Subject: Spraying drone for the coming contract

We build crop sprayers for a large farm-machinery manufacturer, which sells them under its own name. The contract is talked over every year, and late deliveries and field returns are what they raise. We now need an agricultural spraying drone, 50,000 a year. Units must come out alike, and dealers must be able to mend them with hand tools.

It carries 40 L (40 kg) of liquid. Ready to fly with its battery but no liquid, it should weigh no more than 52 kg. With a full tank it must stay up for at least 6 minutes. It sprays up to 16 L/min, with drops that the operator can set from 100 to 400 microns.

Two people unload it; one then opens it and sends it off. Packed, it stands in a trailer bay 1250 mm wide, 1100 mm long and 1050 mm high. Opening and closing it takes no tools, and no hand force above 150 N. It must not start unless it is fully opened out. Batteries are changed without tools and charge on the field chargers already sold, at 52.2 V nominal. The tank is filled from above with a 75 mm nozzle.

It works in dust, rain and its own spray, by day and night, near trees and wires. So it must light its way, and sense what is ahead, behind and below. Landings on rough ground can press with twice its full weight. If one motor stops with a full tank, it must still come down under control.

Please tell us plainly where a target can't be met.

**Design reasoning**

**What it has to lift**

1. **Loads.** 52 kg and 40 kg of liquid make 92 kg. My parts add up to nearer 60 kg with wiring, an estimate still to be weighed, so I size for 100 kg. That is 245 N an arm in a hover, and 490 N at twice the thrust. A landing at twice the weight puts 490 N on each of four feet.

2. **Eight rotors on four arms.** Four single rotors lose the aircraft when one stops. Eight arms in a ring, with the same propellers, span 1372/sin 22.5° + 1372 = 4960 mm and need eight hinges. Coaxial pairs span about 3070 mm across the aircraft. With one motor out, its mate can carry 20 kg and the other six share the remaining 80 kg. That asks about 14 N m of the mate, against a 19 N m peak.

3. **Propellers of 1372 mm.** Each motor is rated at 9 N m and 30 A, which hovers 103 kg. A 30 Ah pack then lasts 30/240 h = 7.5 min. Propellers of 1 m need about 1.37 times the power and leave 5.5 min. Larger ones don't fit: front and rear pods stand 1426 mm apart and lean, so the lower tips clear by only about 30 mm in plan.

**Folding into the bay**

4. **Leaning hinges.** The front hinge pins stand at 502 mm and the rear ones at 610 mm. On upright hinges both arms fold level, and a front pod, reaching 140 mm above its axis, strikes the rear arm. Leaning the hinges 26° and 22° sends the front arm up and the rear arm down as they fold. The blades fold on their pivots.

5. **An over-centre latch.** Thrust tries to fold the front arm. At twice the thrust, less about 5.5 kg of pod under 2 g, 382 N acts at 728 mm. The share about the hinge is 278 × sin 26° = 122 N m, or 2700 N in a rod 45 mm away. The latch is set to 3300 N. Friction at cam and shaft takes 0.15 × 3300 × (11 + 6) mm = 8.4 N m, or 108 N at 78 mm. Near dead centre I expect up to 135 N. Six disc springs hold the pull as the cam wears. A magnetic switch reports each open arm.

6. **Arms.** Carbon tube, 50 × 46 mm, sees 490 N × 588 mm / 3480 mm³ = 83 MPa where it leaves its root. It is bonded and pinned at both ends.

**A frame round a tank**

7. **Two end castings and two side tubes.** One casting would be 784 mm long round an open bay. Instead, two A380 trays carry the hinges, and 28 × 60 mm extrusions in 6061-T6 join them. The radar deck and a cross bar brace the open rims. Their holes are reamed with their frame, because play there would let the rims move. Those pairs are not interchangeable.

8. **Tank ahead, battery behind.** A battery under the tank would raise the tank and block its sump. Side by side, the liquid moves the balance forward by 40 × 85/100 = 34 mm, and the battery takes back about 16 mm. The HDPE tank rests on three load cells, which weigh what is left. On a rebound only its weight would hold it down, so two steel straps on the side tubes hook over lugs welded under its shoulder, with 1.5 mm of slack for the cells. A full tank of about 45 kg, thrown up at an assumed 1 g, pulls each strap with 220 N and bends it to about 150 MPa, against a yield of 215. The tank's neck is about 94 mm inside.

9. **Landing hoops.** Two bent tubes, 24 × 1.5 mm, put the feet about 456 mm apart across and 642 mm along. With the load on all four, the worst section sees about 80 MPa against a yield near 240. Rough ground can put all 1960 N on one foot, and then it sees about 320 MPa and yields.

**Blades that must not leave**

10. **Blade and pivot.** At 2000 rpm a blade pulls with 0.335 kg × 0.26 m × 209² = 3800 N. A pin held at one end would bend at 250 MPa, beyond the 215 MPa yield of 304. So disc and clamp plate hold it at both ends. The blades are PA6-GF30, moulded in two shots because they are thick. The neck is an oval of about 37 × 17 mm: 61 N × 396 mm / 1050 mm³ = 23 MPa in a hover, before the pull straightens it. Whether neck and eye bear bending and pull for life, wet and warm, isn't shown; their fatigue has to be worked out, then tested. Carbon filling would make a lighter blade; glass filling is my trade-off.

**Wetting the crop**

11. **Spinning discs.** A nozzle's drops shrink roughly with the cube root of pressure, so a range of 4:1 asks 64:1 in pressure. A disc needs only a change of speed. But 8 L/min on a 72 mm disc at 16,000 rpm takes 0.133 × 1676 × 0.036² = 0.29 N m, and the motor gives 0.09. At full flow it therefore holds about 5000 rpm, for drops near 230 microns by rule of thumb. Drops of 100 microns need about 11,300 rpm, which it holds up to 3.5 L/min a disc.

12. **Sealed pumps.** Two centrifugal pumps turn their impellers by magnets through a plastic wall, so no shaft seal meets the chemicals. The vane tips run at 22 m/s, for about 2.4 bar.

**Sensing and power**

13. **Bought parts.** These include motor sets, 6805 bearings, cells, pump and atomizer motors, radars at nose and tail, stereo cameras ahead and below, spotlights, valves, flow meter and carbon tubes. The camera's tilt needs about 0.06 kg × 9.81 × 10 mm = 0.006 N m; its motor gives 0.03.

14. **Cables and hoses.** Each controller has its own 70 A fuse and a pair of AWG10 leads. The mate of a stopped motor draws about 58 A, too much for a 50 A fuse. In a lead that makes 58² × 0.0033 = 11 W a metre, which warms it by under 40 K in a minute; its silicone bears 200 °C. Front feeds run in the side tubes, and each harness inside its arm, held by a rubber bung. Hoses are 10 × 7 mm with push-in ends. The signal, spray and controller boards are potted.

**Making 50,000 a year**

- Die-cast A380: frames, hinges, motor bases, bells and cans. Walls run from 2 mm in the controller cases to 9 mm at the hinge pads, with draft; bearing and hinge seats are machined afterwards.
- Injection moulded: blades, covers, brackets, pump and spray parts, shaped to leave the mould, with side cores where needed.
- Blow moulded: the tank, from a parison programmed to be thicker where it stretches most, parted across the aircraft on a line that steps forward to split its neck.
- Extruded or sawn: side tubes, motor mounts, rear stubs, cross bar, tank lugs.
- Stamped: radar deck, blade clamps, wear plates, tank straps.
- Headed: pivot pins, then ground, and hinge bolts.

**Building and mending it**

1. Join frames and side tubes; add clips, battery tray and landing gear.
2. Fit boards and radio.
3. Build each arm on the bench with its motors and controllers; hang it on one bolt and fit its latch.
4. Fit front radar, chin, nose and tail.
5. Lower in the tank with its pumps, and screw on its straps.
6. Fit propellers, then lances, and the battery last.

For service, the strainer unscrews from below, a pump's motor and impeller come off with four screws, and the battery lifts out past two catches.

**Against the brief**

The changes still asked for below are not in the model that follows, and they hold up its release.

- 40 L: 40.2 L by calculation with an even 3 mm wall, but only filled right up, which leaves no real margin. The tank must grow to leave room for air and for spread in its walls. A plain parison may thin to under 1 mm in places, so the parison is programmed; to be tested.
- 52 kg: missed, at an estimated 60 kg. Will you take that, unloaded without its battery, or shall we seek 8 kg in dearer, lighter parts? Two people lift 30 kg each with the battery in, about 24 without; where they take hold is still to be settled.
- 6 minutes: 7.5 by calculation, 6.0 with a fifth of the charge left; to be tested.
- 16 L/min: to be tested.
- 100 to 400 microns: missed at full flow, where the finest drops are about 230. The fine end holds up to about 7 L/min in all; the range is to be tested. For 100 microns at 16 L/min each disc's motor must give at least 0.133 × 1183 × 0.036² = 0.204 N m, with a bigger can, fuse, leads and plugs, whose sizes have to be worked out.
- Trailer bay: met, at 1100 wide, 970 long and 935 high.
- 150 N by hand: 110 to 135 N expected; to be tested. The latch's line contact exceeds the cast cam's yield, so the cam will bed in. About 0.18 mm of that brings the pull down to the 2700 N needed; unless a sum shows that it stops sooner, the cam needs a steel face.
- No start unless open: each arm is sensed, but not its latch or its blades. Missed for an arm that is open and unlatched, and for folded blades. A second switch must sense each latch handle shut on its arm. Where it sits, how its lead reaches the boards, and how to sense folded blades have to be worked out.
- Battery change and 52.2 V: met, with two thumb catches, a handle and a 14-cell pack of that voltage. The plug's fit to your chargers is to be tested.
- 75 mm nozzle: met, by a neck about 94 mm inside.
- Lights and sensing: fitted; range to be tested.
- Dust, rain and spray: to be tested. Plugs under the covers are not sealed themselves; they need sealed types or another guard against spray, yet to be chosen.
- Landing: the hoops hold by calculation on four feet or two, but missed on one. Their tube must be at least a third stronger in bending, in a size to be worked out; brackets and screws are to be tested, and so are the tank's straps and lugs on a rebound.
- One motor out: torque, fuses and leads suffice by calculation; time, control and the heat in the plugs at about 58 A are to be tested.
- 50,000 a year, alike: the processes suit it, apart from the reamed pairs. As spares, these must be sold together.
- Mending with hand tools: met for pump motors, impellers and propellers. Missed for an arm: a new one bolts on, but the plugs on its leads must be soldered or crimped once these are threaded through the frame. Each arm's leads must end just inside the frame, in plugs slim enough to pass its cable way; which plugs, and where they lie, has to be worked out. Bonded tubes, potted boards and the tank with its welded pump casings are replaced whole.

design.py (build123d, millimetres) builds the pieces and their assembly, and ends with product, the parts list, where each made piece names the folder of its shop programs. Its other words: bodies: what moves as one, the first standing still; joins: how the copies of a body hold; joints: a tree, each at 0 in the pose drawn; stops: copies that meet at the end of a range; order: each copy with the way it comes from, and how far; show: about six seconds of the product at work; carries: the load of its use; yearly: how many are made in a year; spec: the ratings, loads, sizes and flows of such a product; drives: what moves each axis; tools: tool points with their payload; balances: it walks, flies, swims or balances; harnesses: wires and cables with their ends, holds and runs, cut to length; tolerances: datums, sizes and fits that matter, by piece. Part 1 of 5:

FILE: design.py
"""Agricultural spraying drone: four folding arms, eight coaxial rotors, a 40 L tank and two atomizers. The nose points to -y."""

import math
from collections import defaultdict, namedtuple
from functools import cache

from build123d import *


X, Y, Z = Vector(1, 0, 0), Vector(0, 1, 0), Vector(0, 0, 1)
SIDES = (1, -1)  # left, right
CUT = Mode.SUBTRACT
DRAFT = 1
SHUT_OFF = 3  # lean of the faces on which cavity and core close
PITCH = {3: 0.5, 4: 0.7, 5: 0.8, 6: 1.0, 8: 1.25, 10: 1.0, 33: 1.5}  # ISO 261 coarse; M10 and M33 are fine
CLEAR = {3: 3.4, 4: 4.5, 5: 5.5, 6: 6.6, 8: 9}  # ISO 273 medium
PILOT = 2.4  # for thread-forming screws of 2.9
BOARD_T = 1.6
VOLTS, HOVER_AMPS, RATED_AMPS, PHASE_AMPS = 52.2, 27, 30, 37  # 14 cells; what each motor draws with a full tank and at rated torque, and then in each phase (rms)

# Arms: hinge pin, heading in plan, droop, length to the rotors, roll of the hinge and of the pod about the arm,
# angle of the fold, where its clip takes it, and the stub between frame and hinge
Arm = namedtuple("Arm", "pin heading droop length hinge_roll pod_roll fold clip_at stub")
FRONT = Arm((228, -335, 502), -31.7, 0.6, 728, 26, 7.5, 114, 440, 0)
REAR = Arm((275, 313, 610), 35.6, 2.7, 680, 22, -7, 117, 464, 65)
POD_LEAN = 3
TUBE_D, TUBE_BORE = 50, 46
BUNG_FROM_POD, BUNG_T, BUNG_HOLES = 270, 8, [(15, (0, -9)), (10, (0, 11))]
BUNG_D = TUBE_BORE + 0.6  # squeezed in the tube

# Hinge and latch: X along the arm, Z along the pin, +Y the side to which the arm folds
SEAT_BACK, SEAT_BASE = -65, 6
SEAT_SCREWS = [(y, z) for y in (-20, 18) for z in (-34, 34)]
LUG_IN, LUG_OUT, LUG_R, LUG_MILLED = 19, 26, 16, -45
CHEEK_IN, CHEEK_OUT, CHEEK_MILLED, BOLT_FACE = 27, 36, 46, 34.5
FORK_HALF, FORK_WALL = 30, 6
ROOT_FLANGE, ROOT_END, TUBE_START, SLEEVE_D = 62, 140, 64, 59
BOND_BORE = TUBE_D + 0.3  # a glue line of 0.15
RIVET_X, RIVET_SEAT, RIVET_HOLE = 102, 28.4, 4.1  # two rivets pin the tube in the root and set its roll
HINGE_D, HINGE_THREAD = 10, 12.5
LATCH_Y, ROD_PIVOT = -45, -14
CAM_R, CAM_THROW, CAM_PAST, CROSS_SHAFT_D, CROSS_SHAFT_L = 11, 3, 12, 12, 24
WEAR_T = 1  # stainless plate under the cam
CAM_PIVOT = ROOT_FLANGE + WEAR_T + CAM_R + CAM_THROW * math.cos(math.radians(CAM_PAST))
NUT_FLAT, NUT_ROOM = 4.5, 12.4  # the locknut sets the latch to 3300 N, for 110 N on the handle; full thrust asks 2700 N
DISC_SPRING, SPRING_SET, SPRINGS = (11, 5.3, 1.2), 1.4, 6  # 1.55 high when free; in series under the locknut, so that 0.1 of wear costs a tenth of the pull
NUT_GAP = 0.5  # the thin nut catches the springs as the latch opens
SENSOR_SCREW_X = -26

# Pod: Z along the rotors, from the middle of the pod
MOUNT_HALF, MOUNT_WEBS, MOUNT_WEB = 30, (-57, -35), 10
MOUNT_GRIP = -41  # where the arm's axis crosses the mount's middle plane
MOTOR_SCREWS = [(x, y) for x in (-50, 50) for y in (-35, 35)]
FOOT_TOP, GUARD_LUG, GUARD_SCREW_Z, GUARD_SEAT = 34.5, 56, 43, 63
GUARD_R, GUARD_NOSE, GUARD_WAIST, GUARD_TOP, GUARD_TOP_R, GUARD_SEAM = 73, 81, 34, 66, 60, 118
STATOR_D, STATOR_H, STATOR_BORE, STATOR_Z = 100, 33, 70, 64
BASE_TOP = STATOR_Z + STATOR_H
LEAD_BLOCK = (44, 0, 52)
BEARING_BORE, BEARING_D, BEARING_W, BEARING_LAND = 25, 37, 7, 34.5  # 6805
BEARING_SEAT, JOURNAL_D = BEARING_D - 0.02, BEARING_BORE - 0.02  # N7, and g6: the shaft slides in, and retaining compound holds it
BEARING_Z = (55, BASE_TOP - BEARING_W)
SHAFT_START, SHAFT_BORE, SHAFT_HEAD_D, SHAFT_PRESS = 51, 21, 29, 0.04
CIRCLIP_GROOVE, CIRCLIP_SLOT, CIRCLIP_T = 23.9, 1.3, 1.2  # DIN 471
MOTOR_D, RING_BORE, RING_TOP, BELL_TOP = 110, 105, 104, 107
DISC_D, DISC_TOP = 128, 110
FAN_TOP, FAN_PLATE, FAN_VANES = 111, 2.2, 16  # the disc is the motor's fan: it draws air in at the guard, through stator and bell
AIR_INLET, AIR_INLET_Z = (48, 18), 46
DISC_SCREWS = [(x, y) for x in (-12, 12) for y in (-21, 21)]
PIVOT_R, POST_D, PAD_D, PAD_TOP = 34, 12, 30, 114
PIN_HEAD, PIN_SEAT, PIN_PRESS, PIN_SPIGOT = (16, 2), 109.2, 0.02, (9, 3.8)  # steel pivots, carried at both ends
RUBBER_T, PTFE_T, BLADE_ROOT_T, BLADE_ROOT_R = 2, 1, 17, 18
RUBBER_BORE = POST_D - 0.1  # grips the pin, and keeps the stack on it while the clamp is fitted
RUBBER_SQUEEZE = 0.3  # with the clamp down on the pins; it gives the blades their friction
BLADE_Z = PAD_TOP + RUBBER_T - RUBBER_SQUEEZE + PTFE_T + BLADE_ROOT_T / 2
POST_TOP = 2 * BLADE_Z - PAD_TOP
CLAMP_T, CLAMP_BORE, CLAMP_HOLE = 4, 22, PIN_SPIGOT[0]  # fitted on both pins: it ties them against the blades' pull, 3800 N at 2000 rpm
CLAMP_OUTLINE = [(-49, -13, 11), (0, -21, 40), (49, -13, 11), (49, 13, 11), (0, 21, 40), (-49, 13, 11)]
PROPELLER_D = 1372
BLADE_L = PROPELLER_D / 2 - PIVOT_R
# span from the pivot, leading edge, chord, pitch, thickness
BLADE_ROWS = [(0, 17.5, 35, 0, 21), (35, 20, 40, 1, 16.5), (70, 24, 56, 8, 15.5), (120, 33, 84, 18, 13), (180, 36, 92, 17, 10), (260, 34, 86, 14.5, 9), (350, 30, 76, 12, 7.6),
              (440, 26, 65, 10.5, 6.2), (530, 21, 54, 9, 4.6), (590, 17, 46, 8, 3.5), (630, 10, 37, 7.5, 2.7), (BLADE_L, 0, 24, 7, 2)]
# share of the chord, share of the thickness: stiff and nose-heavy, the blade is free of flutter to 2900 rpm, and full torque turns it at 2000
BLADE_AEROFOIL = ((0, 0), (0.03, 0.55), (0.11, 0.92), (0.26, 1), (0.5, 0.6), (0.78, 0.18), (1, 0))
BLADE_NECK = ((0, 0), (0.015, 0.4), (0.08, 0.78), (0.3, 1), (0.65, 1), (0.92, 0.74), (1, 0))  # a full oval, as wide and thick as the eye, carries the lift's bending
CORE_AEROFOIL = ((0.04, 0), (0.07, 0.2), (0.14, 0.29), (0.26, 0.3), (0.38, 0.24), (0.5, 0.12), (0.58, 0))
CORE_NECK = ((0.11, 0), (0.125, 0.18), (0.17, 0.28), (0.32, 0.31), (0.58, 0.29), (0.81, 0.2), (0.89, 0))
Sections = namedtuple("Sections", "neck aerofoil start end")  # the neck fades into the aerofoil between these spans
BLADE_SECTION, CORE_SECTION = Sections(BLADE_NECK, BLADE_AEROFOIL, 0, 120), Sections(CORE_NECK, CORE_AEROFOIL, 60, 120)
EYE_FILLET, EYE_RAMP = 30, 15  # radius and slope by which the eye's flat faces run out into the neck
CORE_ROWS, CORE_EYE, CORE_PIPS = BLADE_ROWS[:9], (28, 5.6), (BLADE_ROWS[5], BLADE_ROWS[7])  # so thick a blade is moulded in two shots, round a core on pips
BLADE_LAND, LOWER_PITCH, MIDWAY = 1, 1.1, 0.5  # the lower blades work in the wash of the upper ones and are steeper

# Speed controllers: x along the arm, y up, z away from the tube's axis
ESC_FROM_POD, SADDLE_L, SADDLE_H, SADDLE_TOP = 129, 124, 65, 29
ESC_L, ESC_H, ESC_FLOOR, ESC_BACK, ESC_FIN, FIN_PITCH, FIN_SLANT = 104, 58, 51, 53.5, 60, 8, 25
ESC_SCREWS = [(x, y) for x in (-56, 56) for y in (-23, 23)]
ESC_BOARD, ESC_BOARD_SCREWS, ESC_BOARD_Z = (96, 50), [(-42, 18), (42, -18)], 48.5
THERMAL_PAD, THERMAL_PAD_X, PAD_T = (30, 44), 13, 1
ESC_POWER, ESC_SIGNAL, ESC_PHASES = -33.5, -42.8, 40.5  # sockets along the board
HIGH_X, LOW_X, PHASE_ROW, CHOKE_AT = 6.5, 20.7, 15, (-41, -16)  # transistors of the bridge, and the gate supply's choke
LINK_X, LINK_PITCH, LINK_ROWS = -14.2, 13.4, (-17.4, -5.8, 5.8, 17.4)  # capacitors of the DC link
ESC_WINDOWS, ESC_WINDOW_W = [(-36, 28), (40, 20)], 26  # middle and length

# Lance and atomizer, in the pod's frame
SPINDLE_D, SPINDLE_WALL, SPINDLE_ENDS = 19, 1.5, (-186, -27)
COLLAR_PROFILE = [(9.55, 27), (21, 27), (21, 30), (18.52, 30), (18.52, 45), (17.9, 46), (9.55, 46)]
LANCE_TOP, LANCE_HALF = -147, 14
LANCE_OUTLINE = [(17, LANCE_TOP, 0), (-17, LANCE_TOP, 0), (-14, -195, 10), (-84, -286, 12), (-88, -314, 0), (-60, -314, 0), (-58, -326, 3), (-32, -328, 8), (-10, -302, 12), (15, -226, 20), (14, -193, 30)]
LANCE_SCREWS = [(-19, -213), (2, -242), (-76, -306), (-53.9, -318)]
LANCE_TEETH = (0.2, 0.45, 0.7)  # along its outer edge
SPINDLE_PIN_Z, LANCE_RIBS = -172, (-160, SPINDLE_ENDS[0] + 3)
ATOMIZER_X, ATOMIZER_TOP, ATOMIZER_D, ATOMIZER_FLOOR = -86, -314, 48, -370
SPINNER_Z, SPINNER_D, FEED_Z = -392, 72, -374

# Frame: the undersides of both castings lie in one plane that climbs toward the tail
FRAME_AT, FRAME_SLOPE = (0, -301, 446), 12
FRAME_WALL, CORNER_WALL, PAD_WALL = 3, 7, 9
BED_T = 6.5  # the floor is so much thicker under the side tubes
BEDS = {FRONT: [(120, -262), (176, -262), (200, -225), (200, -180), (120, -180)], REAR: [(120, 120), (195, 120), (195, 168), (164, 216), (120, 216)]}
STRUT_POSTS, STRUT_POST_D, STRUT_HOLE = {FRONT: (114, -375), REAR: (123, 304)}, 13, 6  # radar deck and cross bar brace the rims against the arms
STRUT_STOCK = 0.4  # for the reamer; it covers the 0.2 by which the distance of the holes scatters
CROSS_BAR, STRUT_SHOULDER, STRUT_HEAD = (260, 20, 6), 10, 26
FRONT_RIM, REAR_RIM, BAY_X = 550, 666, 130
FRAME_HEIGHTS = {FRONT: (FRONT_RIM, 410), REAR: (REAR_RIM, 525)}  # rim, and a level under the floor
BEAM_X, BEAM_W, BEAM_H, BEAM_ENDS = 152, 28, 60, (-246, 184)
BEAM_SCREWS = {"front": (-234, -205), "rear": (147, 174)}
BEAM_RIB, BEAM_SOLE = 15, 10  # screw lines on the outer wall, from its middle; the bottom wall
SIGNAL_BOARD, SIGNAL_AT = (186, 72), (0, -386, 463)
SIGNAL_POSTS = [(x, y) for x in (-107, 107) for y in (-27, 27)]
SIGNAL_SCREWS = [(x, y) for x in (-88, 0, 88) for y in (-31, 31)]
TRAY_DEPTH = 8
POTTING, SMALL_PARTS = 3, (2.6, 1.9)  # resin over the boards; the height of the small parts on a board's face and back
HOLD_UP_CAN = (60, -6)  # on the signal board
BAROMETER_AT, BAROMETER_WELL = (-14, -24), 7  # a peel-off plug keeps the resin from its ports
RADIO_AT, RADIO_SCREWS = (0, -290, 468), [(-34, -20), (34, 20)]
RTK_JACK, LINK_JACK, RADIO_SOCKET = (33, 6, 10), (24, -10, 17.2), (0, -18, 19)
POWER_AT, POWER_T, STUD_X, STUD_HOLE = (0, 280, 598), 2, 17, 8
POWER_OUTLINE = [(-48, -60, 5), (48, -60, 5), (64, -14, 12), (110, 4, 8), (120, 52, 4), (-120, 52, 4), (-110, 4, 8), (-64, -14, 12)]
POWER_SCREWS = [(-42, -52), (42, -52), (-112, 44), (112, 44), (-36, 45), (44, 45)]
BATTERY_SOCKET_Y, BATTERY_BLADES = -42, [side * x for side in SIDES for x in (8, 14, 20, 26)]
DATA_PINS, DATA_PIN_D, DATA_HOLE = (-4, 4), 1.3, 1.5  # the pack reports charge, current, cell voltages and heat by CAN
DRAIN_Y, DRAIN_D = {FRONT: -332, REAR: 250}, 26
TIE_POSTS, TIE_POST_D = {FRONT: (142, -278, 536), REAR: (100, 246, 654)}, 6
GROMMET_AT, GROMMET_HOLE, AERIAL_WAY = (76, 240), 14, (104, -385)
DECK_T, DECK_SIZE = 4, (254, 76)
SHIELD_OUTLINE = [(100, -376, 4), (104, -340, 20), (150, -282, 10), (150, -264, 6), (124, -238, 0)]  # leads spills from the gap before the tank over the frame's back wall
SHIELD_END, SHIELD_T, SHIELD_KERB = -245, 2, 8

# Landing gear: each hoop is bent in one plane, outward from its raised middle
HOOP_D, HOOP_WALL, HOOP_R, HOOP_LEAN = 24, 1.5, 60, 7
HOOP_AT, HOOP_MIDDLE, RAMP, RAMP_L = (217.5, 35, 101.4), 266, 29, 148.5
HOOP_BENDS = {-1: (101, 66, 28, 275), 1: (113, 50, 26, 428)}  # foot bend, shin, knee bend, leg; front and rear
LEG_SOCKET, LEG_BOLT, LEG_FLAT = 42, 24, 16.3
BRACE_D, BRACE_WALL, BRACE_Z, BRACE_GAP = 16, 1.5, {-1: 268, 1: 232}, 16
CLAMP_SLIT = 1  # between the halves of tees and shoes
TEE_SKEW, TEE_SCREWS = 6.7, [(21, 16), (21, -16)]
TEE_PIN, TEE_PIN_SEAT = (44, 0), 11.5  # a third screw passes through the brace
SHOE_WALL, SHOE_SCREWS = 3, [(-7, -39), (7, -39)]

# Nose
COVER_WALL, SEAM_Z, NOSE_BACK, CHIN_Z, TUNNEL_Z = 2.5, 440, -243, 400, 412
RADAR_Y, DECK_Z, RADOME_Z, RADOME_D, RADOME_H = -381, 592, 620, 108, 119
RADAR_SCREWS = [(x, y) for x in (-36, 36) for y in (-24, 24)]
NOSE_SCREW_X, NOSE_TIP, BROW_EDGE = 63, -517.9, (-442, DECK_Z - 1)
LAMP_FACET = [(76, -510), (146, -480)]
LAMP_Z, LAMP_PITCH = 527, 33
VENT_SLOT, VENT_SLOT_AT, VENT_SLANT = (28, 6), (-460, 524), -51
EYE_AT, EYE_D = (64, -462, 572), 15
AERIAL_AT = (109, -386)
DOWN_STEREO_Y, DOWN_STEREO_SCREW = -456, 50
CAMERA_AT = (0, -430, 366)
GIMBAL_SCREWS = [(-30, -424), (-14, -424)]

# Tail
RTK_AT, TAIL_TOP, RTK_Z, RTK_TOP = (132, 327), 680, 690, 724
WELL_HALF, WELL_START, WELL_END, WELL_Z, WELL_WALL = 52, 204, 263, 634, 2.5
BOOT_SQUEEZE = 0.35  # in the cover's opening and round the socket
TAIL_SCREWS = [(x, y) for x in (-78, 78) for y in (214, 345)]
REAR_RADAR_DROP, REAR_RADAR_X, REAR_BASE_H = 67, 57, 46
BATTERY_SIZE, BATTERY_Y, BATTERY_Z, BATTERY_SEAM, BATTERY_TOP = (236, 138), 131, 402, 650, 686
BATTERY_SCREWS = [(x, y) for x in (-113, 113) for y in (-64, 64)]
BATTERY_RIBS, BATTERY_RIB_X = range(-40, 41, 20), 121.5
BATTERY_PEGS, PEG_D, PEG_H = [(x, y) for x in (-102, 102) for y in (-40, 40)], 14, 15  # they enter the tray before the blades meet
BATTERY_R = 1.5  # inside corners of case and lid, half their wall
HANDLE_TOP, HANDLE_BAR, HANDLE_GAP = 724, 12, 100
CATCH_Y, CATCH_HALF, CATCH_BITE, CATCH_SCREW_Z = 161, 14, 1.5, 584
GUIDE_Z, GUIDE_HALF, GUIDE_PLAY = (554, 588), 6.4, 0.3  # a tongue on each catch runs between two ribs
BATTERY_POST, BATTERY_POST_D, BATTERY_POST_Z = (146, 196), 16, (390, 541)
POST_SCREW_Z = 558

# Tank and spray unit
TANK_WALL, TANK_SEAM, TANK_TOP, TANK_SHOULDER, TANK_FLOOR, TANK_BACK = 3, 14, 744, 587, 254, 54
NECK_AT, NECK_TILT, NECK_D, NECK_H, NECK_PITCH = (132, -60, 741), 12, 100, 44, 6
HEAD_R, WELL_R = 14, 10
FLUTE_Z = 520  # the flutes lean about this height
PUMP_Y, PUMP_DROP, OUTLET_X, OUTLET_TIP, OUTLET_RISE = 12, 36, 53, 43.5, 25
HOSE_D, HOSE_BORE, CARTRIDGE_D, CARTRIDGE_L, COLLET = 10, 7, 15, 14, 1.5  # every hose end is pushed into a collet
PUMP_SCREWS = [(x, y) for x in (-21, 21) for y in (-21, 21)]
PUMP_FACE, PUMP_END, CRADLE_X = 60, 132, 100  # the pumps pass between the side tubes
CELL_Y, CELL_REACH, FRONT_CELL_REACH = 0, 9, -15  # load cells, and how far their buttons stand from their feet
TANK_SEAT, BUTTON_D, SEAT_PEG = (46, 52, 6), 17, (9.5, 16)
STRAP_Y, STRAP_SIZE, STRAP_DROP, STRAP_SLACK = -92, (28, 2), 9, 1.5  # beside the full tank's centre of mass; the slack lets the load cells weigh freely
SPRAY_BOARD, SPRAY_SCREWS = (70, 66), [(-30, -28), (30, 28)]
SPRAY_Z, METER_Z, METER_OUT = 360, 306, 26

# Sockets on the boards
Socket = namedtuple("Socket", "ref kind at nets turn", defaults=[0])
SIDE = {1: "left", -1: "right"}
M8_SOCKET_H, M8_MATED = 12, 9  # the plug's nut screws down so far over the socket
SOCKET_FEET = {"XT90": (11, 0.4, 11.4), "Powerpole": (8, 0.4, 8.4), "JST GH": (1.25, 3.6, 5.4), "JST PH": (2, 2.3, 5), "Micro-Fit": (1.5, 4.5, 9.2), "M8": (0, 10.4, 10.4),
               "Deutsch": (0, 30.4, 20.4)}  # length for each pole and for the ends, and width


def socket_pair(name, first, kind, x, y, nets, turn=0):
    """One on each side; # in a net's name stands for L or R."""
    return {f"{SIDE[side]} {name}": Socket(f"J{first + i}", kind, (side * x, y), nets.replace("#", SIDE[side][0].upper()), turn) for i, side in enumerate(SIDES)}


SPRAY_NETS = "VPUMP GND +12V_TAIL GND CANH CANL DISC_L DISC_R"
TRUNK_NETS = "+5V GND CANH CANL UPPER_RL LOWER_RL UPPER_RR LOWER_RR FOLD_RL FOLD_RR"
SUPPLY_NETS = "+12V +12V_LAMP GND GND"
CELL_NETS = "+5V GND CELL_#P CELL_#N GND"  # the fifth pole earths the screen, and keeps a load cell out of the four-pole 12 V outlets
ESC_SOCKETS = {"power": Socket("J1", "XT90", (ESC_POWER, 0), "GND VBAT", 90), "signal": Socket("J2", "JST GH", (ESC_SIGNAL, -2), "THROTTLE RETURN CANH CANL", 90),
               "phases": Socket("J3", "Powerpole", (ESC_PHASES, 0), "U V W", 90)}
MOTOR_OUTLETS = {**socket_pair("front upper power", 2, "XT90", 51, 11, "GND VF#U", 270), **socket_pair("front lower power", 4, "XT90", 37, 11, "GND VF#L", 270),
                 **socket_pair("rear upper power", 16, "XT90", 23, 11, "GND VR#U", 270), **socket_pair("rear lower power", 18, "XT90", 9, 11, "GND VR#L", 270)}
POWER_SOCKETS = {**MOTOR_OUTLETS, **socket_pair("rear signal", 6, "JST GH", 68, 0, "UPPER_R# GND CANH CANL LOWER_R# GND CANH CANL"), **socket_pair("rear fold", 8, "JST GH", 100, 8, "+5V GND FOLD_R#"),
                 **socket_pair("atomizer", 10, "JST XH", 48, -24, "VDISC_# GND DISC_#"), "left trunk": Socket("J12", "Micro-Fit", (100, 28), SUPPLY_NETS),
                 "right trunk": Socket("J13", "JST GH", (-100, 28), TRUNK_NETS), "rear radar": Socket("J14", "JST GH", (76, 30), "VRADAR GND CANH CANL"),
                 "spray": Socket("J15", "Micro-Fit", (-74, 32), SPRAY_NETS)}
SIGNAL_SOCKETS = {"left trunk": Socket("J1", "Micro-Fit", (72, 8), SUPPLY_NETS), "right trunk": Socket("J2", "JST GH", (-72, 8), TRUNK_NETS),
                  **socket_pair("front signal", 3, "JST GH", 56, 27, "UPPER_F# GND CANH CANL LOWER_F# GND CANH CANL"), **socket_pair("front fold", 5, "JST GH", 74, 27, "+5V GND FOLD_F#"),
                  **socket_pair("load cell", 7, "JST GH", 38, 27, CELL_NETS), "front load cell": Socket("J9", "JST GH", (-18, 27), CELL_NETS.replace("#", "F")),
                  "radio": Socket("J10", "JST PH", (18, 27), "VRADIO GND CANH CANL AHEAD_P AHEAD_N BELOW_P BELOW_N PILOT_P PILOT_N"),
                  "front radar": Socket("J11", "JST GH", (20, 12), "VRADAR GND CANH CANL"), **socket_pair("lamp", 12, "JST PH", 72, -26, "VLAMP_# LAMP_#"),
                  "forward stereo": Socket("J14", "JST GH", (30, -26), "VAHEAD GND AHEAD_P AHEAD_N"), "downward stereo": Socket("J15", "JST GH", (12, -26), "VBELOW GND BELOW_P BELOW_N"),
                  "pilot camera": Socket("J16", "JST GH", (48, -26), "VPILOT GND PILOT_P PILOT_N"), "gimbal": Socket("J17", "JST GH", (-32, -26), "VGIMBAL GND CANH CANL")}
SPRAY_SOCKETS = {"supply": Socket("J1", "Deutsch", (0, 20), SPRAY_NETS), **socket_pair("pump", 2, "M8", -26, -12, "VPUMP_# GND PUMP_#"),
                 **socket_pair("valve", 4, "M8", -26, 8, "+12V_TAIL VALVE_#"), "flow meter": Socket("J6", "M8", (9, -25), "VSENSE GND FLOW_L FLOW_R"),
                 "level gauge": Socket("J7", "M8", (-9, -25), "VSENSE GND EMPTY")}  # all sealed: this board stands in the spray


# ---------------------------------------------------------------- features

Bore = namedtuple("Bore", "at along d depth thread", defaults=[0])  # thread: the tapped length


def sin(degrees):
    return math.sin(math.radians(degrees))


def cos(degrees):
    return math.cos(math.radians(degrees))


def tan(degrees):
    return math.tan(math.radians(degrees))


def point(place, *at):
    return (place * Pos(*at)).position


def way(place, along):
    return point(place, along) - place.position


def frame(at, z, x=None):
    return Plane(at, x_dir=x, z_dir=z).location


def outline(corners, r=0):
    """A sketch through corners (x, y) or (x, y, radius)."""
    spots, runs = [Vector(*c[:2]) for c in corners], []
    for i, corner in enumerate(corners):
        here, radius = spots[i], corner[2] if len(corner) > 2 else r
        back, on = (spots[i - 1] - here).normalized(), (spots[(i + 1) % len(spots)] - here).normalized()
        half = back.get_angle(on) / 2
        reach = radius / tan(half)
        runs.append([here + back * reach, here + (back + on).normalized() * (radius / sin(half) - radius), here + on * reach] if radius else [here])
    edges = []
    for run, following in zip(runs, runs[1:] + runs[:1]):
        if len(run) > 1:
            edges.append(Edge.make_three_point_arc(*run))
        if (run[-1] - following[0]).length > 1e-6:
            edges.append(Edge.make_line(run[-1], following[0]))
    face = Face(Wire(edges))
    return face if face.normal_at().Z > 0 else -face


def between(x0, x1, y0, y1, r=0):
    return outline([(x0, y0), (x1, y0), (x1, y1), (x0, y1)], r)


def oblong(w, h, r=0, at=(0, 0)):
    return between(at[0] - w / 2, at[0] + w / 2, at[1] - h / 2, at[1] + h / 2, r)


def disc(d, at=(0, 0)):
    return Face(Wire.make_circle(d / 2, Plane((*at, 0))))


def both_sides(half):
    return [*half, *[(-c[0], *c[1:]) for c in reversed(half)]]


def inset(corners, walls):
    """Anticlockwise corners, with the side after each moved in by its wall."""
    spots, moved = [Vector(*c[:2]) for c in corners], []
    inward = [Z.cross(b - a).normalized() for a, b in zip(spots, spots[1:] + spots[:1])]
    for i, spot in enumerate(spots):
        m, n, a, b = inward[i - 1], inward[i], walls[i - 1], walls[i]
        skew = m.cross(n).Z
        moved.append((spot.X + (a * n.Y - b * m.Y) / skew, spot.Y + (b * m.X - a * n.X) / skew))
    return moved


def prism(sketch, z0, z1, taper=0):
    """The sketch extruded from z0 to z1, narrowing by the taper on its way."""
    solid = Solid.extrude(Pos(0, 0, z0) * sketch, (0, 0, z1 - z0))
    if not taper:
        return solid
    flanks = [f for f in solid.faces() if abs(f.normal_at().Z) < 0.5]
    return solid.draft(flanks, Plane((0, 0, z0), z_dir=(0, 0, z1 - z0)), taper)


def boss(d, at, z0, z1, taper=DRAFT):
    return prism(disc(d, at), z0, z1, taper)


def cored(d, at, z0, z1):
    """The hole that a pin leaves: d at z0, opening toward z1."""
    return boss(d, at, z0, z1, -0.6)


def barrel(sketch, z0, parting, z1, taper=DRAFT):
    """Drafted both ways from the parting."""
    return prism(sketch, parting, z1, taper) + prism(sketch, parting, z0, taper)


def edges_at(shape, z):
    """The edges that lie level at z."""
    return shape.edges().filter_by(lambda edge: all(abs((edge @ u).Z - z) < 1e-4 for u in (0, 0.5, 1)))


def upright_edges(shape, *select):
    return shape.edges(*select).filter_by(lambda edge: abs((edge % 0.5).Z) > 0.9)


def rounded(solid, z, r):
    """With its edges at z rounded."""
    return solid.fillet(r, edges_at(solid, z))


def blended(a, b, r, where=lambda edge: True):
    """Two bodies joined, with a fillet where they meet."""
    both = (a + b).solid()
    return both.fillet(r, new_edges(a, b, combined=both).filter_by(where))


def turned(profile, r=0):
    """A profile of (radius, z) revolved about Z."""
    return Solid.revolve(Plane.XZ * outline(profile, r), 360, Axis.Z)


def sleeve(d, bore, z0, z1):
    return turned([(bore / 2, z0), (d / 2, z0), (d / 2, z1), (bore / 2, z1)])


def rod(at, along, d, length):
    return Solid.make_cylinder(d / 2, length, Plane(at, z_dir=along))


def around(shape, count, start=0):
    return [Rot(0, 0, start + 360 * i / count) * shape for i in range(count)]


def beyond(plane):
    """All that lies on the normal's side of a plane."""
    return plane.location * Solid.make_box(3000, 3000, 1500, Plane((-1500, -1500, 0)))


def gate_flat(x, z):
    """Taken off a round rim where its gate is trimmed."""
    return beyond(Plane((x, 0, z), z_dir=(1, 0, tan(0.6))))


def faceted(facets, inside, r, wall=0):
    """A body within planes through three points each, mirrored about x = 0, with its edges rounded; with wall, the room in it."""
    solid = Solid.make_box(900, 900, 900, Plane(Vector(inside) - Vector(450, 450, 450)))
    for facet in facets:
        for side in SIDES:
            a, b, c = (Vector(side * x, y, z) for x, y, z in facet)
            normal = (b - a).cross(c - a).normalized()
            normal *= math.copysign(1, normal.dot(a - Vector(inside)))
            if side > 0 or abs(normal.X) > 1e-6:
                solid -= beyond(Plane(a - normal * r, z_dir=normal))
    return offset(solid.solid(), r - wall, mode=Mode.PRIVATE).solid() if r else solid


def across(a, b):
    """A facet square to the middle plane, through two (y, z)."""
    return [(0, *a), (0, *b), (1, *a)]


def upright(a, b):
    """An upright facet through two (x, y)."""
    return [(*a, 0), (*b, 0), (*a, 1)]


def tapped(at, along, d, length):
    """A blind tapped hole, drilled three pitches deeper."""
    return Bore(at, along, d, length + 3 * PITCH[d], length)


def drilled(holes):
    """What the drills and taps take away."""
    tools = []
    for hole in holes:
        r = (hole.d - PITCH[hole.d]) / 2 if 0 < hole.thread < hole.depth else hole.d / 2
        step = [(hole.d / 2, hole.thread), (r, hole.thread)] if r < hole.d / 2 else []
        tools.append(frame(hole.at, hole.along) * turned([(0, -1), (hole.d / 2, -1), *step, (r, hole.depth), (0, hole.depth + 0.6 * r)]))
    return tools


def moved_holes(place, holes):
    return [h._replace(at=point(place, h.at), along=way(place, h.along)) for h in holes]


# ---------------------------------------------------------------- layout

FLOOR = Pos(FRAME_AT) * Rot(FRAME_SLOPE, 0, 0)
FLOOR_UP = way(FLOOR, Z)
ALONG_X = Plane.YZ.location  # sketches in (y, z), extruded along x
ALONG_Y = Plane.XZ.location  # sketches in (x, z), extruded toward the nose
FLIP = Rot(180, 0, 0)


def on_floor(x, y, up=0):
    return Vector(x, y, FRAME_AT[2] + (y - FRAME_AT[1]) * tan(FRAME_SLOPE)) + FLOOR_UP * up


def arm_axis(arm, side):
    x, y, z = arm.pin
    return Pos(side * x, y, z) * Rot(0, 0, arm.heading if side > 0 else 180 - arm.heading) * Rot(0, arm.droop, 0)


def hinge_up(arm, side):
    return side if arm is FRONT else -side


def hinge_frame(arm, side):
    return arm_axis(arm, side) * Rot(side * arm.hinge_roll + (0 if hinge_up(arm, side) > 0 else 180), 0, 0)


def pad_frame(arm, side=1):
    """On the face of the frame that carries the arm."""
    return hinge_frame(arm, side) * Pos(SEAT_BACK - arm.stub, 0, 0)


def tube_frame(arm, side):
    return arm_axis(arm, side) * Rot(side * arm.pod_roll, 0, 0)


def bung_frame(arm, side):
    return tube_frame(arm, side) * Pos(arm.length - BUNG_FROM_POD, 0, 0) * ALONG_X


def pod_frame(arm, side):
    return tube_frame(arm, side) * Pos(arm.length + MOUNT_GRIP, 0, 0) * Rot(0, -POD_LEAN, 0) * Pos(-MOUNT_GRIP, 0, 0)


# ---------------------------------------------------------------- motors and propellers

MOUNT_BORE = Pos(MOUNT_GRIP, 0, 0) * Rot(0, POD_LEAN, 0)
TUBE_SCREWS = [Bore((MOUNT_WEBS[0] + MOUNT_WEB / 2, 0, up * MOUNT_HALF), -up * Z, 4, 7, 7) for up in SIDES]  # their ends pin the tube
MOUNT_HOLES = [tapped((x, y, up * MOUNT_HALF), -up * Z, 4, 11) for up in SIDES for x, y in MOTOR_SCREWS] + TUBE_SCREWS


def mount_section():
    first, second = MOUNT_WEBS
    with BuildSketch() as section:
        add(outline([(first, -40.5, 5), (-42, -40.5, 2), (-38, -37, 2), (38, -37, 2), (42, -40.5, 2), (55.5, -40.5, 5),
                     (55.5, 40.5, 5), (42, 40.5, 2), (38, 37, 2), (-38, 37, 2), (-42, 40.5, 2), (first, 40.5, 5)]))
        add(outline([(first + MOUNT_WEB, -26), (-40, -33.5), (second, -33.5), (second, 33.5), (-40, 33.5), (first + MOUNT_WEB, 26)], 2), mode=CUT)
        add(outline([(second + MOUNT_WEB, -33.5), (41, -33.5), (45, -29), (52, -29), (52, 29), (45, 29), (41, 33.5), (second + MOUNT_WEB, 33.5)], 2), mode=CUT)
    return section.face()


def make_motor_mount():
    with BuildPart() as mount:
        extrude(mount_section(), MOUNT_HALF, both=True)
        add(MOUNT_BORE * rod((-25, 0, 0), X, BOND_BORE, 45), mode=CUT)
        add(drilled(MOUNT_HOLES), mode=CUT)
    return mount.part


BASE_HOLES = [Bore((0, side * GUARD_LUG, GUARD_SCREW_Z), -side * Y, 3, 9, 9) for side in SIDES]


def make_motor_base(cast=False):
    with BuildPart() as base:
        add(boss(74, (0, 0), MOUNT_HALF, BASE_TOP))
        add(boss(65, (0, 0), BASE_TOP, MOUNT_HALF, -DRAFT), mode=CUT)
        add(boss(45, (0, 0), BASE_TOP, MOUNT_HALF))
        add(around(prism(between(19, 35.5, -2.2, 2.2), BASE_TOP, MOUNT_HALF, DRAFT), 4, 45))
        for x, y in MOTOR_SCREWS:
            foot = outline([(35, -8), (math.hypot(x, y) + 5.5, -5.5, 4.8), (math.hypot(x, y) + 5.5, 5.5, 4.8), (35, 8)])
            add(Rot(0, 0, math.degrees(math.atan2(y, x))) * prism(foot, MOUNT_HALF, FOOT_TOP, 2))
            rib = prism(between(34.5, 54, -2, 2), MOUNT_HALF, 54, 2) - beyond(Plane((54, 0, FOOT_TOP), z_dir=(1, 0, 1)))
            add(Rot(0, 0, math.degrees(math.atan2(y, x))) * rib)
            add(boss(CLEAR[4], (x, y), MOUNT_HALF, FOOT_TOP, -2), mode=CUT)
        add(around(prism(between(35, 52, -4, 4), MOUNT_HALF, FOOT_TOP, 2), 2, 90))
        add(around(prism(between(GUARD_LUG - 6, GUARD_LUG + 0.1, -6, 6, 1.5), MOUNT_HALF, GUARD_SCREW_Z + 5, 0.6), 2, 90))
        if not cast:
            low, high = BEARING_Z[0] + BEARING_W, BEARING_Z[1]
            seat, land = BEARING_SEAT / 2, BEARING_LAND / 2
            add(turned([(0, MOUNT_HALF), (seat + 0.5, MOUNT_HALF), (seat, MOUNT_HALF + 0.5), (seat, low), (land, low), (land, high), (seat, high),
                        (seat, BASE_TOP - 0.5), (seat + 0.5, BASE_TOP), (0, BASE_TOP)]), mode=CUT)
            spigot = STATOR_BORE / 2 - 0.03
            add(turned([(spigot, STATOR_Z), (40, STATOR_Z), (40, BASE_TOP), (spigot - 0.5, BASE_TOP), (spigot, BASE_TOP - 0.5)]), mode=CUT)
            add(drilled(BASE_HOLES), mode=CUT)
    return base.part


def make_stator():
    with BuildPart() as stator:
        add(sleeve(STATOR_D, STATOR_BORE, STATOR_Z, BASE_TOP))
        add(around(prism(between(39, 51, -1, 1), STATOR_Z, BASE_TOP), 24, 7.5), mode=CUT)  # air passes between the coils
        add(around(prism(between(38.5, 47.5, -4, 4), STATOR_Z - 4, BASE_TOP + 3), 24))  # coils
        add(prism(oblong(9, 18, 2, (LEAD_BLOCK[0], 0)), LEAD_BLOCK[2], STATOR_Z - 3.5))  # holds the phase leads
    return stator.part


def make_magnet_ring():
    with BuildPart() as ring:
        add(sleeve(MOTOR_D, RING_BORE, STATOR_Z - 2, RING_TOP))
        add(sleeve(MOTOR_D + 1, MOTOR_D - 1, GUARD_TOP + 5, GUARD_TOP + 6.5), mode=CUT)
        add(around(prism(between(STATOR_D / 2 + 0.5, 53, -4.5, 4.5), STATOR_Z, BASE_TOP), 28))
    return ring.part


BELL_HOLES = [Bore((x, y, BELL_TOP), -Z, 4, 11, 11) for x, y in DISC_SCREWS]


def make_motor_bell(cast=False):
    with BuildPart() as bell:
        add(boss(MOTOR_D, (0, 0), BELL_TOP, RING_TOP, 0) - FLIP * gate_flat(MOTOR_D / 2 - 0.3, -BELL_TOP))
        spigot = RING_BORE / 2 + (0.4 if cast else -0.03)
        add(turned([(49.6, RING_TOP), (49.9, 100), (spigot, 100), (spigot + 0.15 * cast, RING_TOP)]))
        add(turned([(0, BASE_TOP), (14.3, BASE_TOP), (14.5, BASE_TOP + 1.5), (16.5, BASE_TOP + 2), (17, RING_TOP), (0, RING_TOP)]))
        add([boss(9.5, at, RING_TOP, BASE_TOP + 1.5, 3) for at in DISC_SCREWS])
        add(around(prism(outline([(32, -8), (46, -13), (46, 13), (32, 8)], 3), RING_TOP, BELL_TOP, -3), 8, 22.5), mode=CUT)  # cooling
        if not cast:
            r = BEARING_BORE / 2
            add(turned([(0, BASE_TOP), (r, BASE_TOP), (r, BELL_TOP - 0.5), (r + 0.5, BELL_TOP), (0, BELL_TOP)]), mode=CUT)
            add(drilled(BELL_HOLES), mode=CUT)
    return bell.part


def shaft_profile():
    r, press, head = JOURNAL_D / 2, (BEARING_BORE + SHAFT_PRESS) / 2, SHAFT_HEAD_D / 2 - 0.02
    return [(r - 0.5, SHAFT_START), (r, SHAFT_START + 0.5), (r, BASE_TOP), (press, BASE_TOP + 0.5), (press, BELL_TOP), (head, BELL_TOP), (head, DISC_TOP)]


def make_motor_shaft():
    with BuildPart() as shaft:
        add(turned([(SHAFT_BORE / 2, SHAFT_START), *shaft_profile(), (SHAFT_BORE / 2, DISC_TOP)]))
        add(sleeve(30, CIRCLIP_GROOVE, BEARING_Z[0] - CIRCLIP_SLOT, BEARING_Z[0]), mode=CUT)
    return shaft.part


def make_bearing_inner():
    with BuildPart() as ring:
        add(sleeve(28.8, BEARING_BORE, 0, BEARING_W))
    return ring.part


def make_bearing_outer():
    with BuildPart() as ring:
        add(sleeve(BEARING_D, 29.3, 0, BEARING_W))
        chamfer(ring.edges().filter_by(GeomType.CIRCLE).group_by(SortBy.RADIUS)[-1], 0.3)
    return ring.part


def make_circlip():
    with BuildPart() as clip:
        with BuildSketch():
            with Locations((0, 0.6)):
                Circle(CIRCLIP_GROOVE / 2 + 2.4)
            with Locations((-4.1, -13), (4.1, -13)):
                RectangleRounded(4, 5, 1)
            Circle(CIRCLIP_GROOVE / 2, mode=CUT)
            Rectangle(4.2, 20, align=(Align.CENTER, Align.MAX), mode=CUT)
            with Locations((-4.1, -13.7), (4.1, -13.7)):
                Circle(1, mode=CUT)
        extrude(amount=CIRCLIP_T)
    return clip.part


PIVOTS = [(side * PIVOT_R, 0) for side in SIDES]
PIN_HOLE = tapped((0, 0, POST_TOP + PIN_SPIGOT[1]), -Z, 5, 10)


def make_propeller_disc(cast=False):
    r, top = DISC_D / 2, FAN_TOP + FAN_PLATE
    with BuildPart() as plate:
        add(turned([(0, BELL_TOP), (30.5, BELL_TOP), (32, FAN_TOP), (r, FAN_TOP), (r - 0.15, top - 0.6), (r - 0.8, top), (30, top), (28.6, DISC_TOP), (0, DISC_TOP)]))
        add(around(prism(between(30, r - 2, -1.1, 1.1), FAN_TOP, BELL_TOP, 3), FAN_VANES))
        for at in PIVOTS:
            add([barrel(disc(PAD_D + 0.4, at), DISC_TOP, FAN_TOP, PAD_TOP, 3), boss(PIN_HEAD[0] + 6, at, FAN_TOP, BELL_TOP, 3)])
            add([boss(PIN_HEAD[0] + 0.6, at, PIN_SEAT, BELL_TOP, -3), boss(POST_D - cast, at, PAD_TOP, PIN_SEAT, 3 * cast)], mode=CUT)
        add(gate_flat(r - 0.4, FAN_TOP), mode=CUT)
        add(boss(SHAFT_HEAD_D - cast, (0, 0), BELL_TOP, DISC_TOP, -3 * cast), mode=CUT)
        add([boss(CLEAR[4], at, BELL_TOP, DISC_TOP, -3) for at in DISC_SCREWS], mode=CUT)
    return plate.part


def pivot_pin_profile():
    (head, head_t), (spigot, spigot_l), press, r = PIN_HEAD, PIN_SPIGOT, (POST_D + PIN_PRESS) / 2, POST_D / 2 - 0.01
    tip, top = spigot / 2 - 0.015, POST_TOP + spigot_l
    return [(0, PIN_SEAT - head_t), (head / 2, PIN_SEAT - head_t), (head / 2, PIN_SEAT), (press, PIN_SEAT), (press, PAD_TOP), (r, PAD_TOP + 0.5), (r, POST_TOP - 0.3), (r - 0.3, POST_TOP),
            (tip, POST_TOP), (tip, top - 0.4), (tip - 0.4, top), (0, top)]


def make_pivot_pin():
    with BuildPart() as pin:
        add(turned(pivot_pin_profile()))
        add(drilled([PIN_HOLE]), mode=CUT)
    return pin.part


def blade_lines(row, hand, lower, section=BLADE_SECTION):
    """Points on the back, the mean line and the face of one section, from the leading edge aft. hand: 1 turns anticlockwise."""
    span, lead, chord, pitch, thick = row
    pitch *= LOWER_PITCH**lower
    fade = min(max((span - section.start) / (section.end - section.start), 0), 1)
    lines = [], [], []
    for neck, aerofoil in zip(section.neck, section.aerofoil):
        u, full = (a + (b - a) * fade for a, b in zip(neck, aerofoil))
        y = lead - u * chord
        mean = (y - lead + chord / 2) * tan(pitch) + chord * min(pitch, 8) / 60 * (u * (1 - u) - 0.15)
        for line, up in zip(lines, (1, 0, -1)):
            line.append(Vector(span, hand * y, mean + up * (BLADE_LAND + (thick - BLADE_LAND) * full) / 2))
    return lines


def blade_curve(points):
    return Edge.make_spline(points, parameters=[0, 0.08, 0.2, 0.38, 0.6, 0.82, 1])


def aerofoils(rows, *kind):
    lines = [blade_lines(row, *kind) for row in rows]
    return [Face(Wire([blade_curve(back), Edge.make_line(back[-1], face[-1]), blade_curve(face), Edge.make_line(face[0], back[0])])) for back, _, face in lines]


def blade_pips(hand):
    return [rod((span, hand * (lead - chord / 2), -10), Z, 3, 20) for span, lead, chord, _, _ in CORE_PIPS]


def eye_faces(r, face):
    """Taken off both sides of the neck, so that it leaves the eye's faces without a step."""
    knee, rim = r + EYE_FILLET * tan(EYE_RAMP / 2), face + r * tan(EYE_RAMP)
    dish = turned([(0, face), (knee, face, EYE_FILLET), (knee + r, rim), (0, rim)])
    return [Rot(0, 0, 180) * dish, Rot(0, 180, 0) * dish]


@cache
def blade_body(hand, lower, core=False):
    d, thick = CORE_EYE if core else (2 * BLADE_ROOT_R, BLADE_ROOT_T)
    with BuildPart() as body:
        loft(aerofoils(CORE_ROWS, hand, lower, CORE_SECTION) if core else aerofoils(BLADE_ROWS, hand, lower), ruled=core)
        add(eye_faces(d / 2, thick / 2), mode=CUT)
        add(barrel(disc(d), -thick / 2, 0, thick / 2, 2))
        add([turn * gate_flat(d / 2 - 0.5, 0) for turn in (Rot(0, 0, 180), Rot(0, 180, 0))], mode=CUT)
        Cylinder(POST_D / 2 + 0.1, BLADE_ROOT_T, mode=CUT)
    return body.part


def make_blade_core(hand):
    """Upper and lower blades share it: its pitch lies midway between theirs."""
    body, skin = blade_body(hand, MIDWAY, core=True), blade_body(hand, False)
    with BuildPart() as core:
        add([body, *(pip & skin for pip in blade_pips(hand))])
    return core.part


def make_blade(hand, lower):
    body, core = blade_body(hand, lower), blade_body(hand, MIDWAY, core=True)
    with BuildPart() as blade:
        add(body)
        add([core, *blade_pips(hand)], mode=CUT)
    return blade.part


def make_blade_clamp():
    with BuildPart() as clamp:
        with BuildSketch():
            add(outline(CLAMP_OUTLINE))
            Circle(CLAMP_BORE / 2, mode=CUT)
            with Locations(PIVOTS):
                Circle(CLAMP_HOLE / 2, mode=CUT)
        extrude(amount=CLAMP_T)
    return clamp.part


def make_washer(d, bore, thick):
    with BuildPart() as washer:
        with BuildSketch():
            Circle(d / 2)
            Circle(bore / 2, mode=CUT)
        extrude(amount=thick)
    return washer.part

def make_rubber_washer():
    return make_washer(PAD_D, RUBBER_BORE, RUBBER_T)


def guard_screw_holes():
    return [frame((0, 0, GUARD_SCREW_Z), side * Y) * turned([(0, 50), (2.2, 50), (2.2, GUARD_SEAT), (4, GUARD_SEAT), (4.6, 76), (0, 76)]) for side in SIDES]


def guard_inlet():
    return ALONG_X * prism(oblong(*AIR_INLET, 5, (0, AIR_INLET_Z)), -45, -120, -DRAFT)


def guard_room():
    pockets = [Rot(0, 0, math.degrees(math.atan2(y, x))) * prism(between(45, math.hypot(x, y) + 7.5, -8.5, 8.5, 6), 0, FOOT_TOP + 3.5, 2) for x, y in MOTOR_SCREWS]
    return turned([(0, 0), (58, 0), (GUARD_LUG + 0.3, GUARD_SCREW_Z - 6), (GUARD_LUG + 0.1, GUARD_TOP), (0, GUARD_TOP)]) + prism(between(-58.5, 57, -42, 42, 7), 0, 31, DRAFT) + pockets


def make_pod_guard():
    with BuildPart() as guard:
        add(turned([(0, 0), (GUARD_R + 0.6, 0), (GUARD_R, GUARD_WAIST), (GUARD_TOP_R, GUARD_TOP), (0, GUARD_TOP)]))
        tip, root = (15, GUARD_NOSE, GUARD_WAIST), (50, 53, GUARD_WAIST)
        bumper = faceted([across((GUARD_NOSE + 0.6, 0), tip[1:]), across(tip[1:], (GUARD_TOP_R - 1, GUARD_TOP)), [tip, root, (15, GUARD_NOSE + 0.8, 0)], [tip, root, (12, GUARD_TOP_R - 1, GUARD_TOP)],
                          across((50, 0), (50, 1)), across((0, 0), (1, 0)), across((0, GUARD_TOP - 1), (1, GUARD_TOP - 1)), upright((51, 0), (51, 1))], (0, 60, 10), 0)
        add(Rot(0, 0, -90) * bumper)
        seam = outline([(GUARD_R - 0.6, 0), (80, 0), (80, GUARD_TOP), (GUARD_TOP_R - 1.2, GUARD_TOP), (GUARD_R - 1.2, GUARD_WAIST)])
        add([Rot(0, 0, side * GUARD_SEAM) * ALONG_Y * prism(seam, -0.8, 0.8) for side in SIDES], mode=CUT)
        add(beyond(Plane((-63.5, 0, 0), z_dir=(-1, 0, tan(DRAFT)))), mode=CUT)
        add(guard_room(), mode=CUT)
        add(rod((-80, 0, 0), X, TUBE_D + 4, 40), mode=CUT)
        add([*guard_screw_holes(), guard_inlet()], mode=CUT)
    return guard.part


# ---------------------------------------------------------------- arms

def make_arm_tube(arm):
    with BuildPart() as tube:
        add(ALONG_X * sleeve(TUBE_D, TUBE_BORE, TUBE_START, arm.length + MOUNT_WEBS[1] + MOUNT_WEB + 2))
        chamfer(tube.edges().filter_by(GeomType.CIRCLE).group_by(SortBy.RADIUS)[-1], 0.6)
        for x, length in ESC_WINDOWS:
            add(ALONG_Y * prism(oblong(length, ESC_WINDOW_W, 5, (arm.length - ESC_FROM_POD + x, 0)), -30, 30), mode=CUT)
        for side in SIDES:  # one pair of rivet holes for each side of the aircraft
            add(Rot(side * (arm.hinge_roll - arm.pod_roll), 0, 0) * rod((RIVET_X, -30, 0), Y, RIVET_HOLE, 60), mode=CUT)
        add(tube_frame(arm, 1).inverse() * pod_frame(arm, 1) * rod(TUBE_SCREWS[0].at, -Z, RIVET_HOLE, 2 * MOUNT_HALF), mode=CUT)
    return tube.part


def make_arm_bung():
    """Grips the harness and the hose inside the tube."""
    with BuildPart() as bung:
        with BuildSketch():
            Circle(BUNG_D / 2)
            for d, at in BUNG_HOLES:
                add(disc(d, at), mode=CUT)
        extrude(amount=BUNG_T)
    return bung.part


def make_controller_saddle():
    wall = 2.2
    with BuildPart() as saddle:
        add(prism(oblong(SADDLE_L, SADDLE_H, 5), 0, SADDLE_TOP, DRAFT))
        chamfer(saddle.edges().group_by(Axis.Z)[-1], 1.2)
        add(rounded(prism(oblong(SADDLE_L - 2 * wall, SADDLE_H - 2 * wall, 3), 0, SADDLE_TOP - wall, DRAFT), SADDLE_TOP - wall, wall / 2), mode=CUT)
        for x, y in ESC_SCREWS:
            add(prism(oblong(8, 6.2, 2.5, (x + math.copysign(1, x), y)), SADDLE_TOP - wall, 18, DRAFT))
            add(rod((x, y, 18), Z, PILOT, 12), mode=CUT)
        add(rod((-70, 0, 0), X, TUBE_D + 0.1, 140), mode=CUT)
        add([prism(oblong(length, 26, 6, (x, 0)), SADDLE_TOP - wall, SADDLE_TOP) for x, length in ESC_WINDOWS], mode=CUT)
    return saddle.part


CASE_HOLES = [tapped((x, -y, ESC_BOARD_Z), Z, 3, 6) for x, y in ESC_BOARD_SCREWS]


def light_window():
    return prism(oblong(8, 20, 0, (-ESC_L / 2, 0)), SADDLE_TOP, SADDLE_TOP + 14, 3)


def case_room(wall=2):
    return prism(oblong(ESC_L - 2 * wall, ESC_H - 2 * wall, 3), SADDLE_TOP, ESC_FLOOR, 2)


def make_controller_case(cast=False):
    with BuildPart() as case:
        add(prism(oblong(ESC_L, ESC_H, 5), SADDLE_TOP, ESC_BACK, 1.5))
        chamfer(case.edges().group_by(Axis.Z)[-1], 1.2)
        fins = [Pos(i * FIN_PITCH, 0) * Rot(0, 0, FIN_SLANT) * prism(oblong(2.4, 80), ESC_BACK, ESC_FIN, 3) for i in range(-6, 7)]
        add([fin & prism(oblong(ESC_L - 6, ESC_H - 6, 2), ESC_BACK, ESC_FIN, 8) for fin in fins])
        add([prism(oblong(11, 8, 3, (x - math.copysign(1.5, x), y)), SADDLE_TOP, SADDLE_TOP + 3, 2) for x, y in ESC_SCREWS])
        add(case_room(), mode=CUT)
        add(prism(oblong(THERMAL_PAD[0] + 2, THERMAL_PAD[1] + 2, 3, (THERMAL_PAD_X, 0)), ESC_FLOOR, ESC_BOARD_Z + 0.8 * PAD_T, 10))  # squeezes the pad
        for hole in CASE_HOLES:
            add([boss(7, hole.at[:2], ESC_FLOOR, ESC_BOARD_Z, 3), boss(7, hole.at[:2], ESC_BACK, ESC_FIN - 1.5, 3)])
        add([boss(3.3, at, SADDLE_TOP, SADDLE_TOP + 3, -3) for at in ESC_SCREWS], mode=CUT)
        add(light_window(), mode=CUT)
        if not cast:
            add(drilled(CASE_HOLES), mode=CUT)
    return case.part


LENS_SEAT = Pos(-ESC_L / 2, 0, SADDLE_TOP) * Rot(0, 1.5 - 90, 0) * Pos(11.5, 0, 0)


def make_indicator_lens():
    with BuildPart() as lens:
        add(prism(oblong(22, 36, 4), 0, 9, 10))
        fillet(lens.edges().group_by(Axis.Z)[-1], 2)
        add(rounded(prism(oblong(18, 32, 2.5), 0, 7, 10), 7, 1), mode=CUT)
    return lens.part


def make_board(shape, screws, thick=BOARD_T, pins=()):
    with BuildPart() as board:
        with BuildSketch():
            add(shape)
            with Locations(screws):
                Circle(1.6, mode=CUT)
            for d, at in pins:
                add(disc(d, at), mode=CUT)
        extrude(amount=thick)
    return board.part


def make_controller_board():
    return make_board(oblong(*ESC_BOARD, 2), ESC_BOARD_SCREWS)


def make_potting(room, *sunk):
    """The resin that fills a room round what stands in it."""
    with BuildPart() as resin:
        add(room)
        add(list(sunk), mode=CUT)
    return max(resin.solids(), key=lambda solid: solid.volume)


def on_board(size, screws, sockets, tall=()):
    """The room that a board's parts and screws take in the resin."""
    feet = [disc(6, at) for at in screws] + [oblong(width, width, 0, at) for width, at in tall]
    for socket in sockets.values():
        pole, ends, width = SOCKET_FEET[socket.kind]
        feet.append(Pos(socket.at) * Rot(0, 0, socket.turn) * oblong(pole * len(socket.nets.split()) + ends, width))
    return [prism(oblong(size[0] - 2, size[1] - 2, 2), -SMALL_PARTS[1], BOARD_T + SMALL_PARTS[0]), *(prism(foot, 0, BOARD_T + POTTING) for foot in feet)]


def make_controller_potting():
    seat = Pos(0, 0, ESC_BOARD_Z) * FLIP
    large = [(x, row * PHASE_ROW) for x in (HIGH_X, LOW_X) for row in (-1, 0, 1)] + [(LINK_X + side * LINK_PITCH / 2, y) for side in SIDES for y in LINK_ROWS]
    parts = on_board(ESC_BOARD, ESC_BOARD_SCREWS, ESC_SOCKETS, [(6.4, CHOKE_AT), *((10.8, at) for at in large)])
    return make_potting(case_room() & beyond(Plane.XY.offset(ESC_BOARD_Z - BOARD_T - POTTING)), make_controller_case(), Pos(THERMAL_PAD_X, 0, ESC_BOARD_Z) * make_thermal_pad(),
                        *(seat * shape for shape in (make_controller_board(), *parts)))


def make_thermal_pad():
    with BuildPart() as pad:
        extrude(oblong(*THERMAL_PAD, 2), PAD_T)
    return pad.part


def flank_milling(z, x0, x1, outward):
    """What the cutter takes from the two faces at +z and -z of a hinge casting."""
    return [prism(between(x0, x1, -31 if outward else -22, 45), up * z, up * (z + (4 if outward else -4))) for up in SIDES]


def stub_section():
    with BuildSketch() as section:
        add(between(-32, 29, -41, 41, 8))
        add([between(-28, 25, -27, 27, 6), between(20, 30, -8, 8), *(between(-13, 11, up * 30, up * 38, 2) for up in SIDES)], mode=CUT)  # the hose comes in through the slot
        with Locations(SEAT_SCREWS):
            Circle(3.5, mode=CUT)
    return section.face()


def make_arm_stub():
    with BuildPart() as stub:
        extrude(Plane.YZ * stub_section(), REAR.stub, dir=X)
    return stub.part


SENSOR_SEAT = Pos(SEAT_BACK + SEAT_BASE, FORK_WALL - FORK_HALF + 1, 0) * Rot(0, 0, -DRAFT) * Pos(SENSOR_SCREW_X - SEAT_BACK - SEAT_BASE, 0, 0) * Rot(-90, 0, 0)
SEAT_HOLES = [Bore((ROD_PIVOT, LATCH_Y, 11), -Z, 5.1, 23), *moved_holes(SENSOR_SEAT, [Bore((0, 0, 0), -Z, 3, 8, 8)])]
EAR_FACE = 10


def make_hinge_seat(cast=False):
    face = SEAT_BACK + SEAT_BASE
    with BuildPart() as seat:
        add(ALONG_X * prism(between(-FORK_HALF - 1, 28, -27.7, 27.7, 9), face, LUG_R, DRAFT))
        add(ALONG_X * prism(between(FORK_WALL - FORK_HALF + 1, 40, 1 - LUG_IN, LUG_IN - 1, 3), face, LUG_R, -DRAFT), mode=CUT)
        plan = outline([(face, -40), (0, -40), (0, -LUG_R), (0, LUG_R - 0.1), (face, 26)]) + disc(2 * LUG_R)
        add(prism(plan.face(), -30, 30), mode=Mode.INTERSECT)
        add(ALONG_X * prism(between(LATCH_Y - 11, -28, -11, 11, 2), face, -1, DRAFT))
        add(ALONG_X * prism(between(LATCH_Y - 6, -28.5, -3.6, 3.6, 1), face, 1, -DRAFT), mode=CUT)  # for the eye of the latch rod
        add(ALONG_X * prism(between(-32, 29, -41, 41, 8), face, SEAT_BACK, DRAFT))
        add(ALONG_X * prism(between(-21, 22, -16, 16, 8), face, SEAT_BACK, -3), mode=CUT)  # cable way
        add(ALONG_X * prism(outline([(24, 20), (24, 24), (-29, 24, 6), (-29, -24, 6), (24, -24), (24, -20), (-25, -20, 2), (-25, 20, 2)]), SEAT_BACK, SEAT_BACK + 3, 5), mode=CUT)  # cored under the fork
        add([ALONG_X * boss(3.4, (-25.8, up * 20.8), SEAT_BACK, SEAT_BACK + 10, 2) for up in SIDES], mode=CUT)
        add([ALONG_X * boss(CLEAR[6], at, face, SEAT_BACK, -2) for at in SEAT_SCREWS], mode=CUT)
        if not cast:
            add(flank_milling(LUG_OUT, LUG_MILLED, 20, True), mode=CUT)
            add(rod((0, 0, -30), Z, HINGE_D, 60), mode=CUT)
            add([rod((ROD_PIVOT, LATCH_Y, up * EAR_FACE), up * Z, 11, 3) for up in SIDES], mode=CUT)
            add(drilled(SEAT_HOLES), mode=CUT)
    return seat.part


ROOT_WEB = Pos(ROOT_FLANGE - FORK_WALL, FORK_WALL - FORK_HALF + 1, 0) * Rot(0, 0, 0.6)
CHEEK_CUTTER = 12
RIVET_HOLES = [Bore((RIVET_X, side * RIVET_SEAT, 0), -side * Y, RIVET_HOLE, 6) for side in SIDES]
RIVET_SPOT = 10
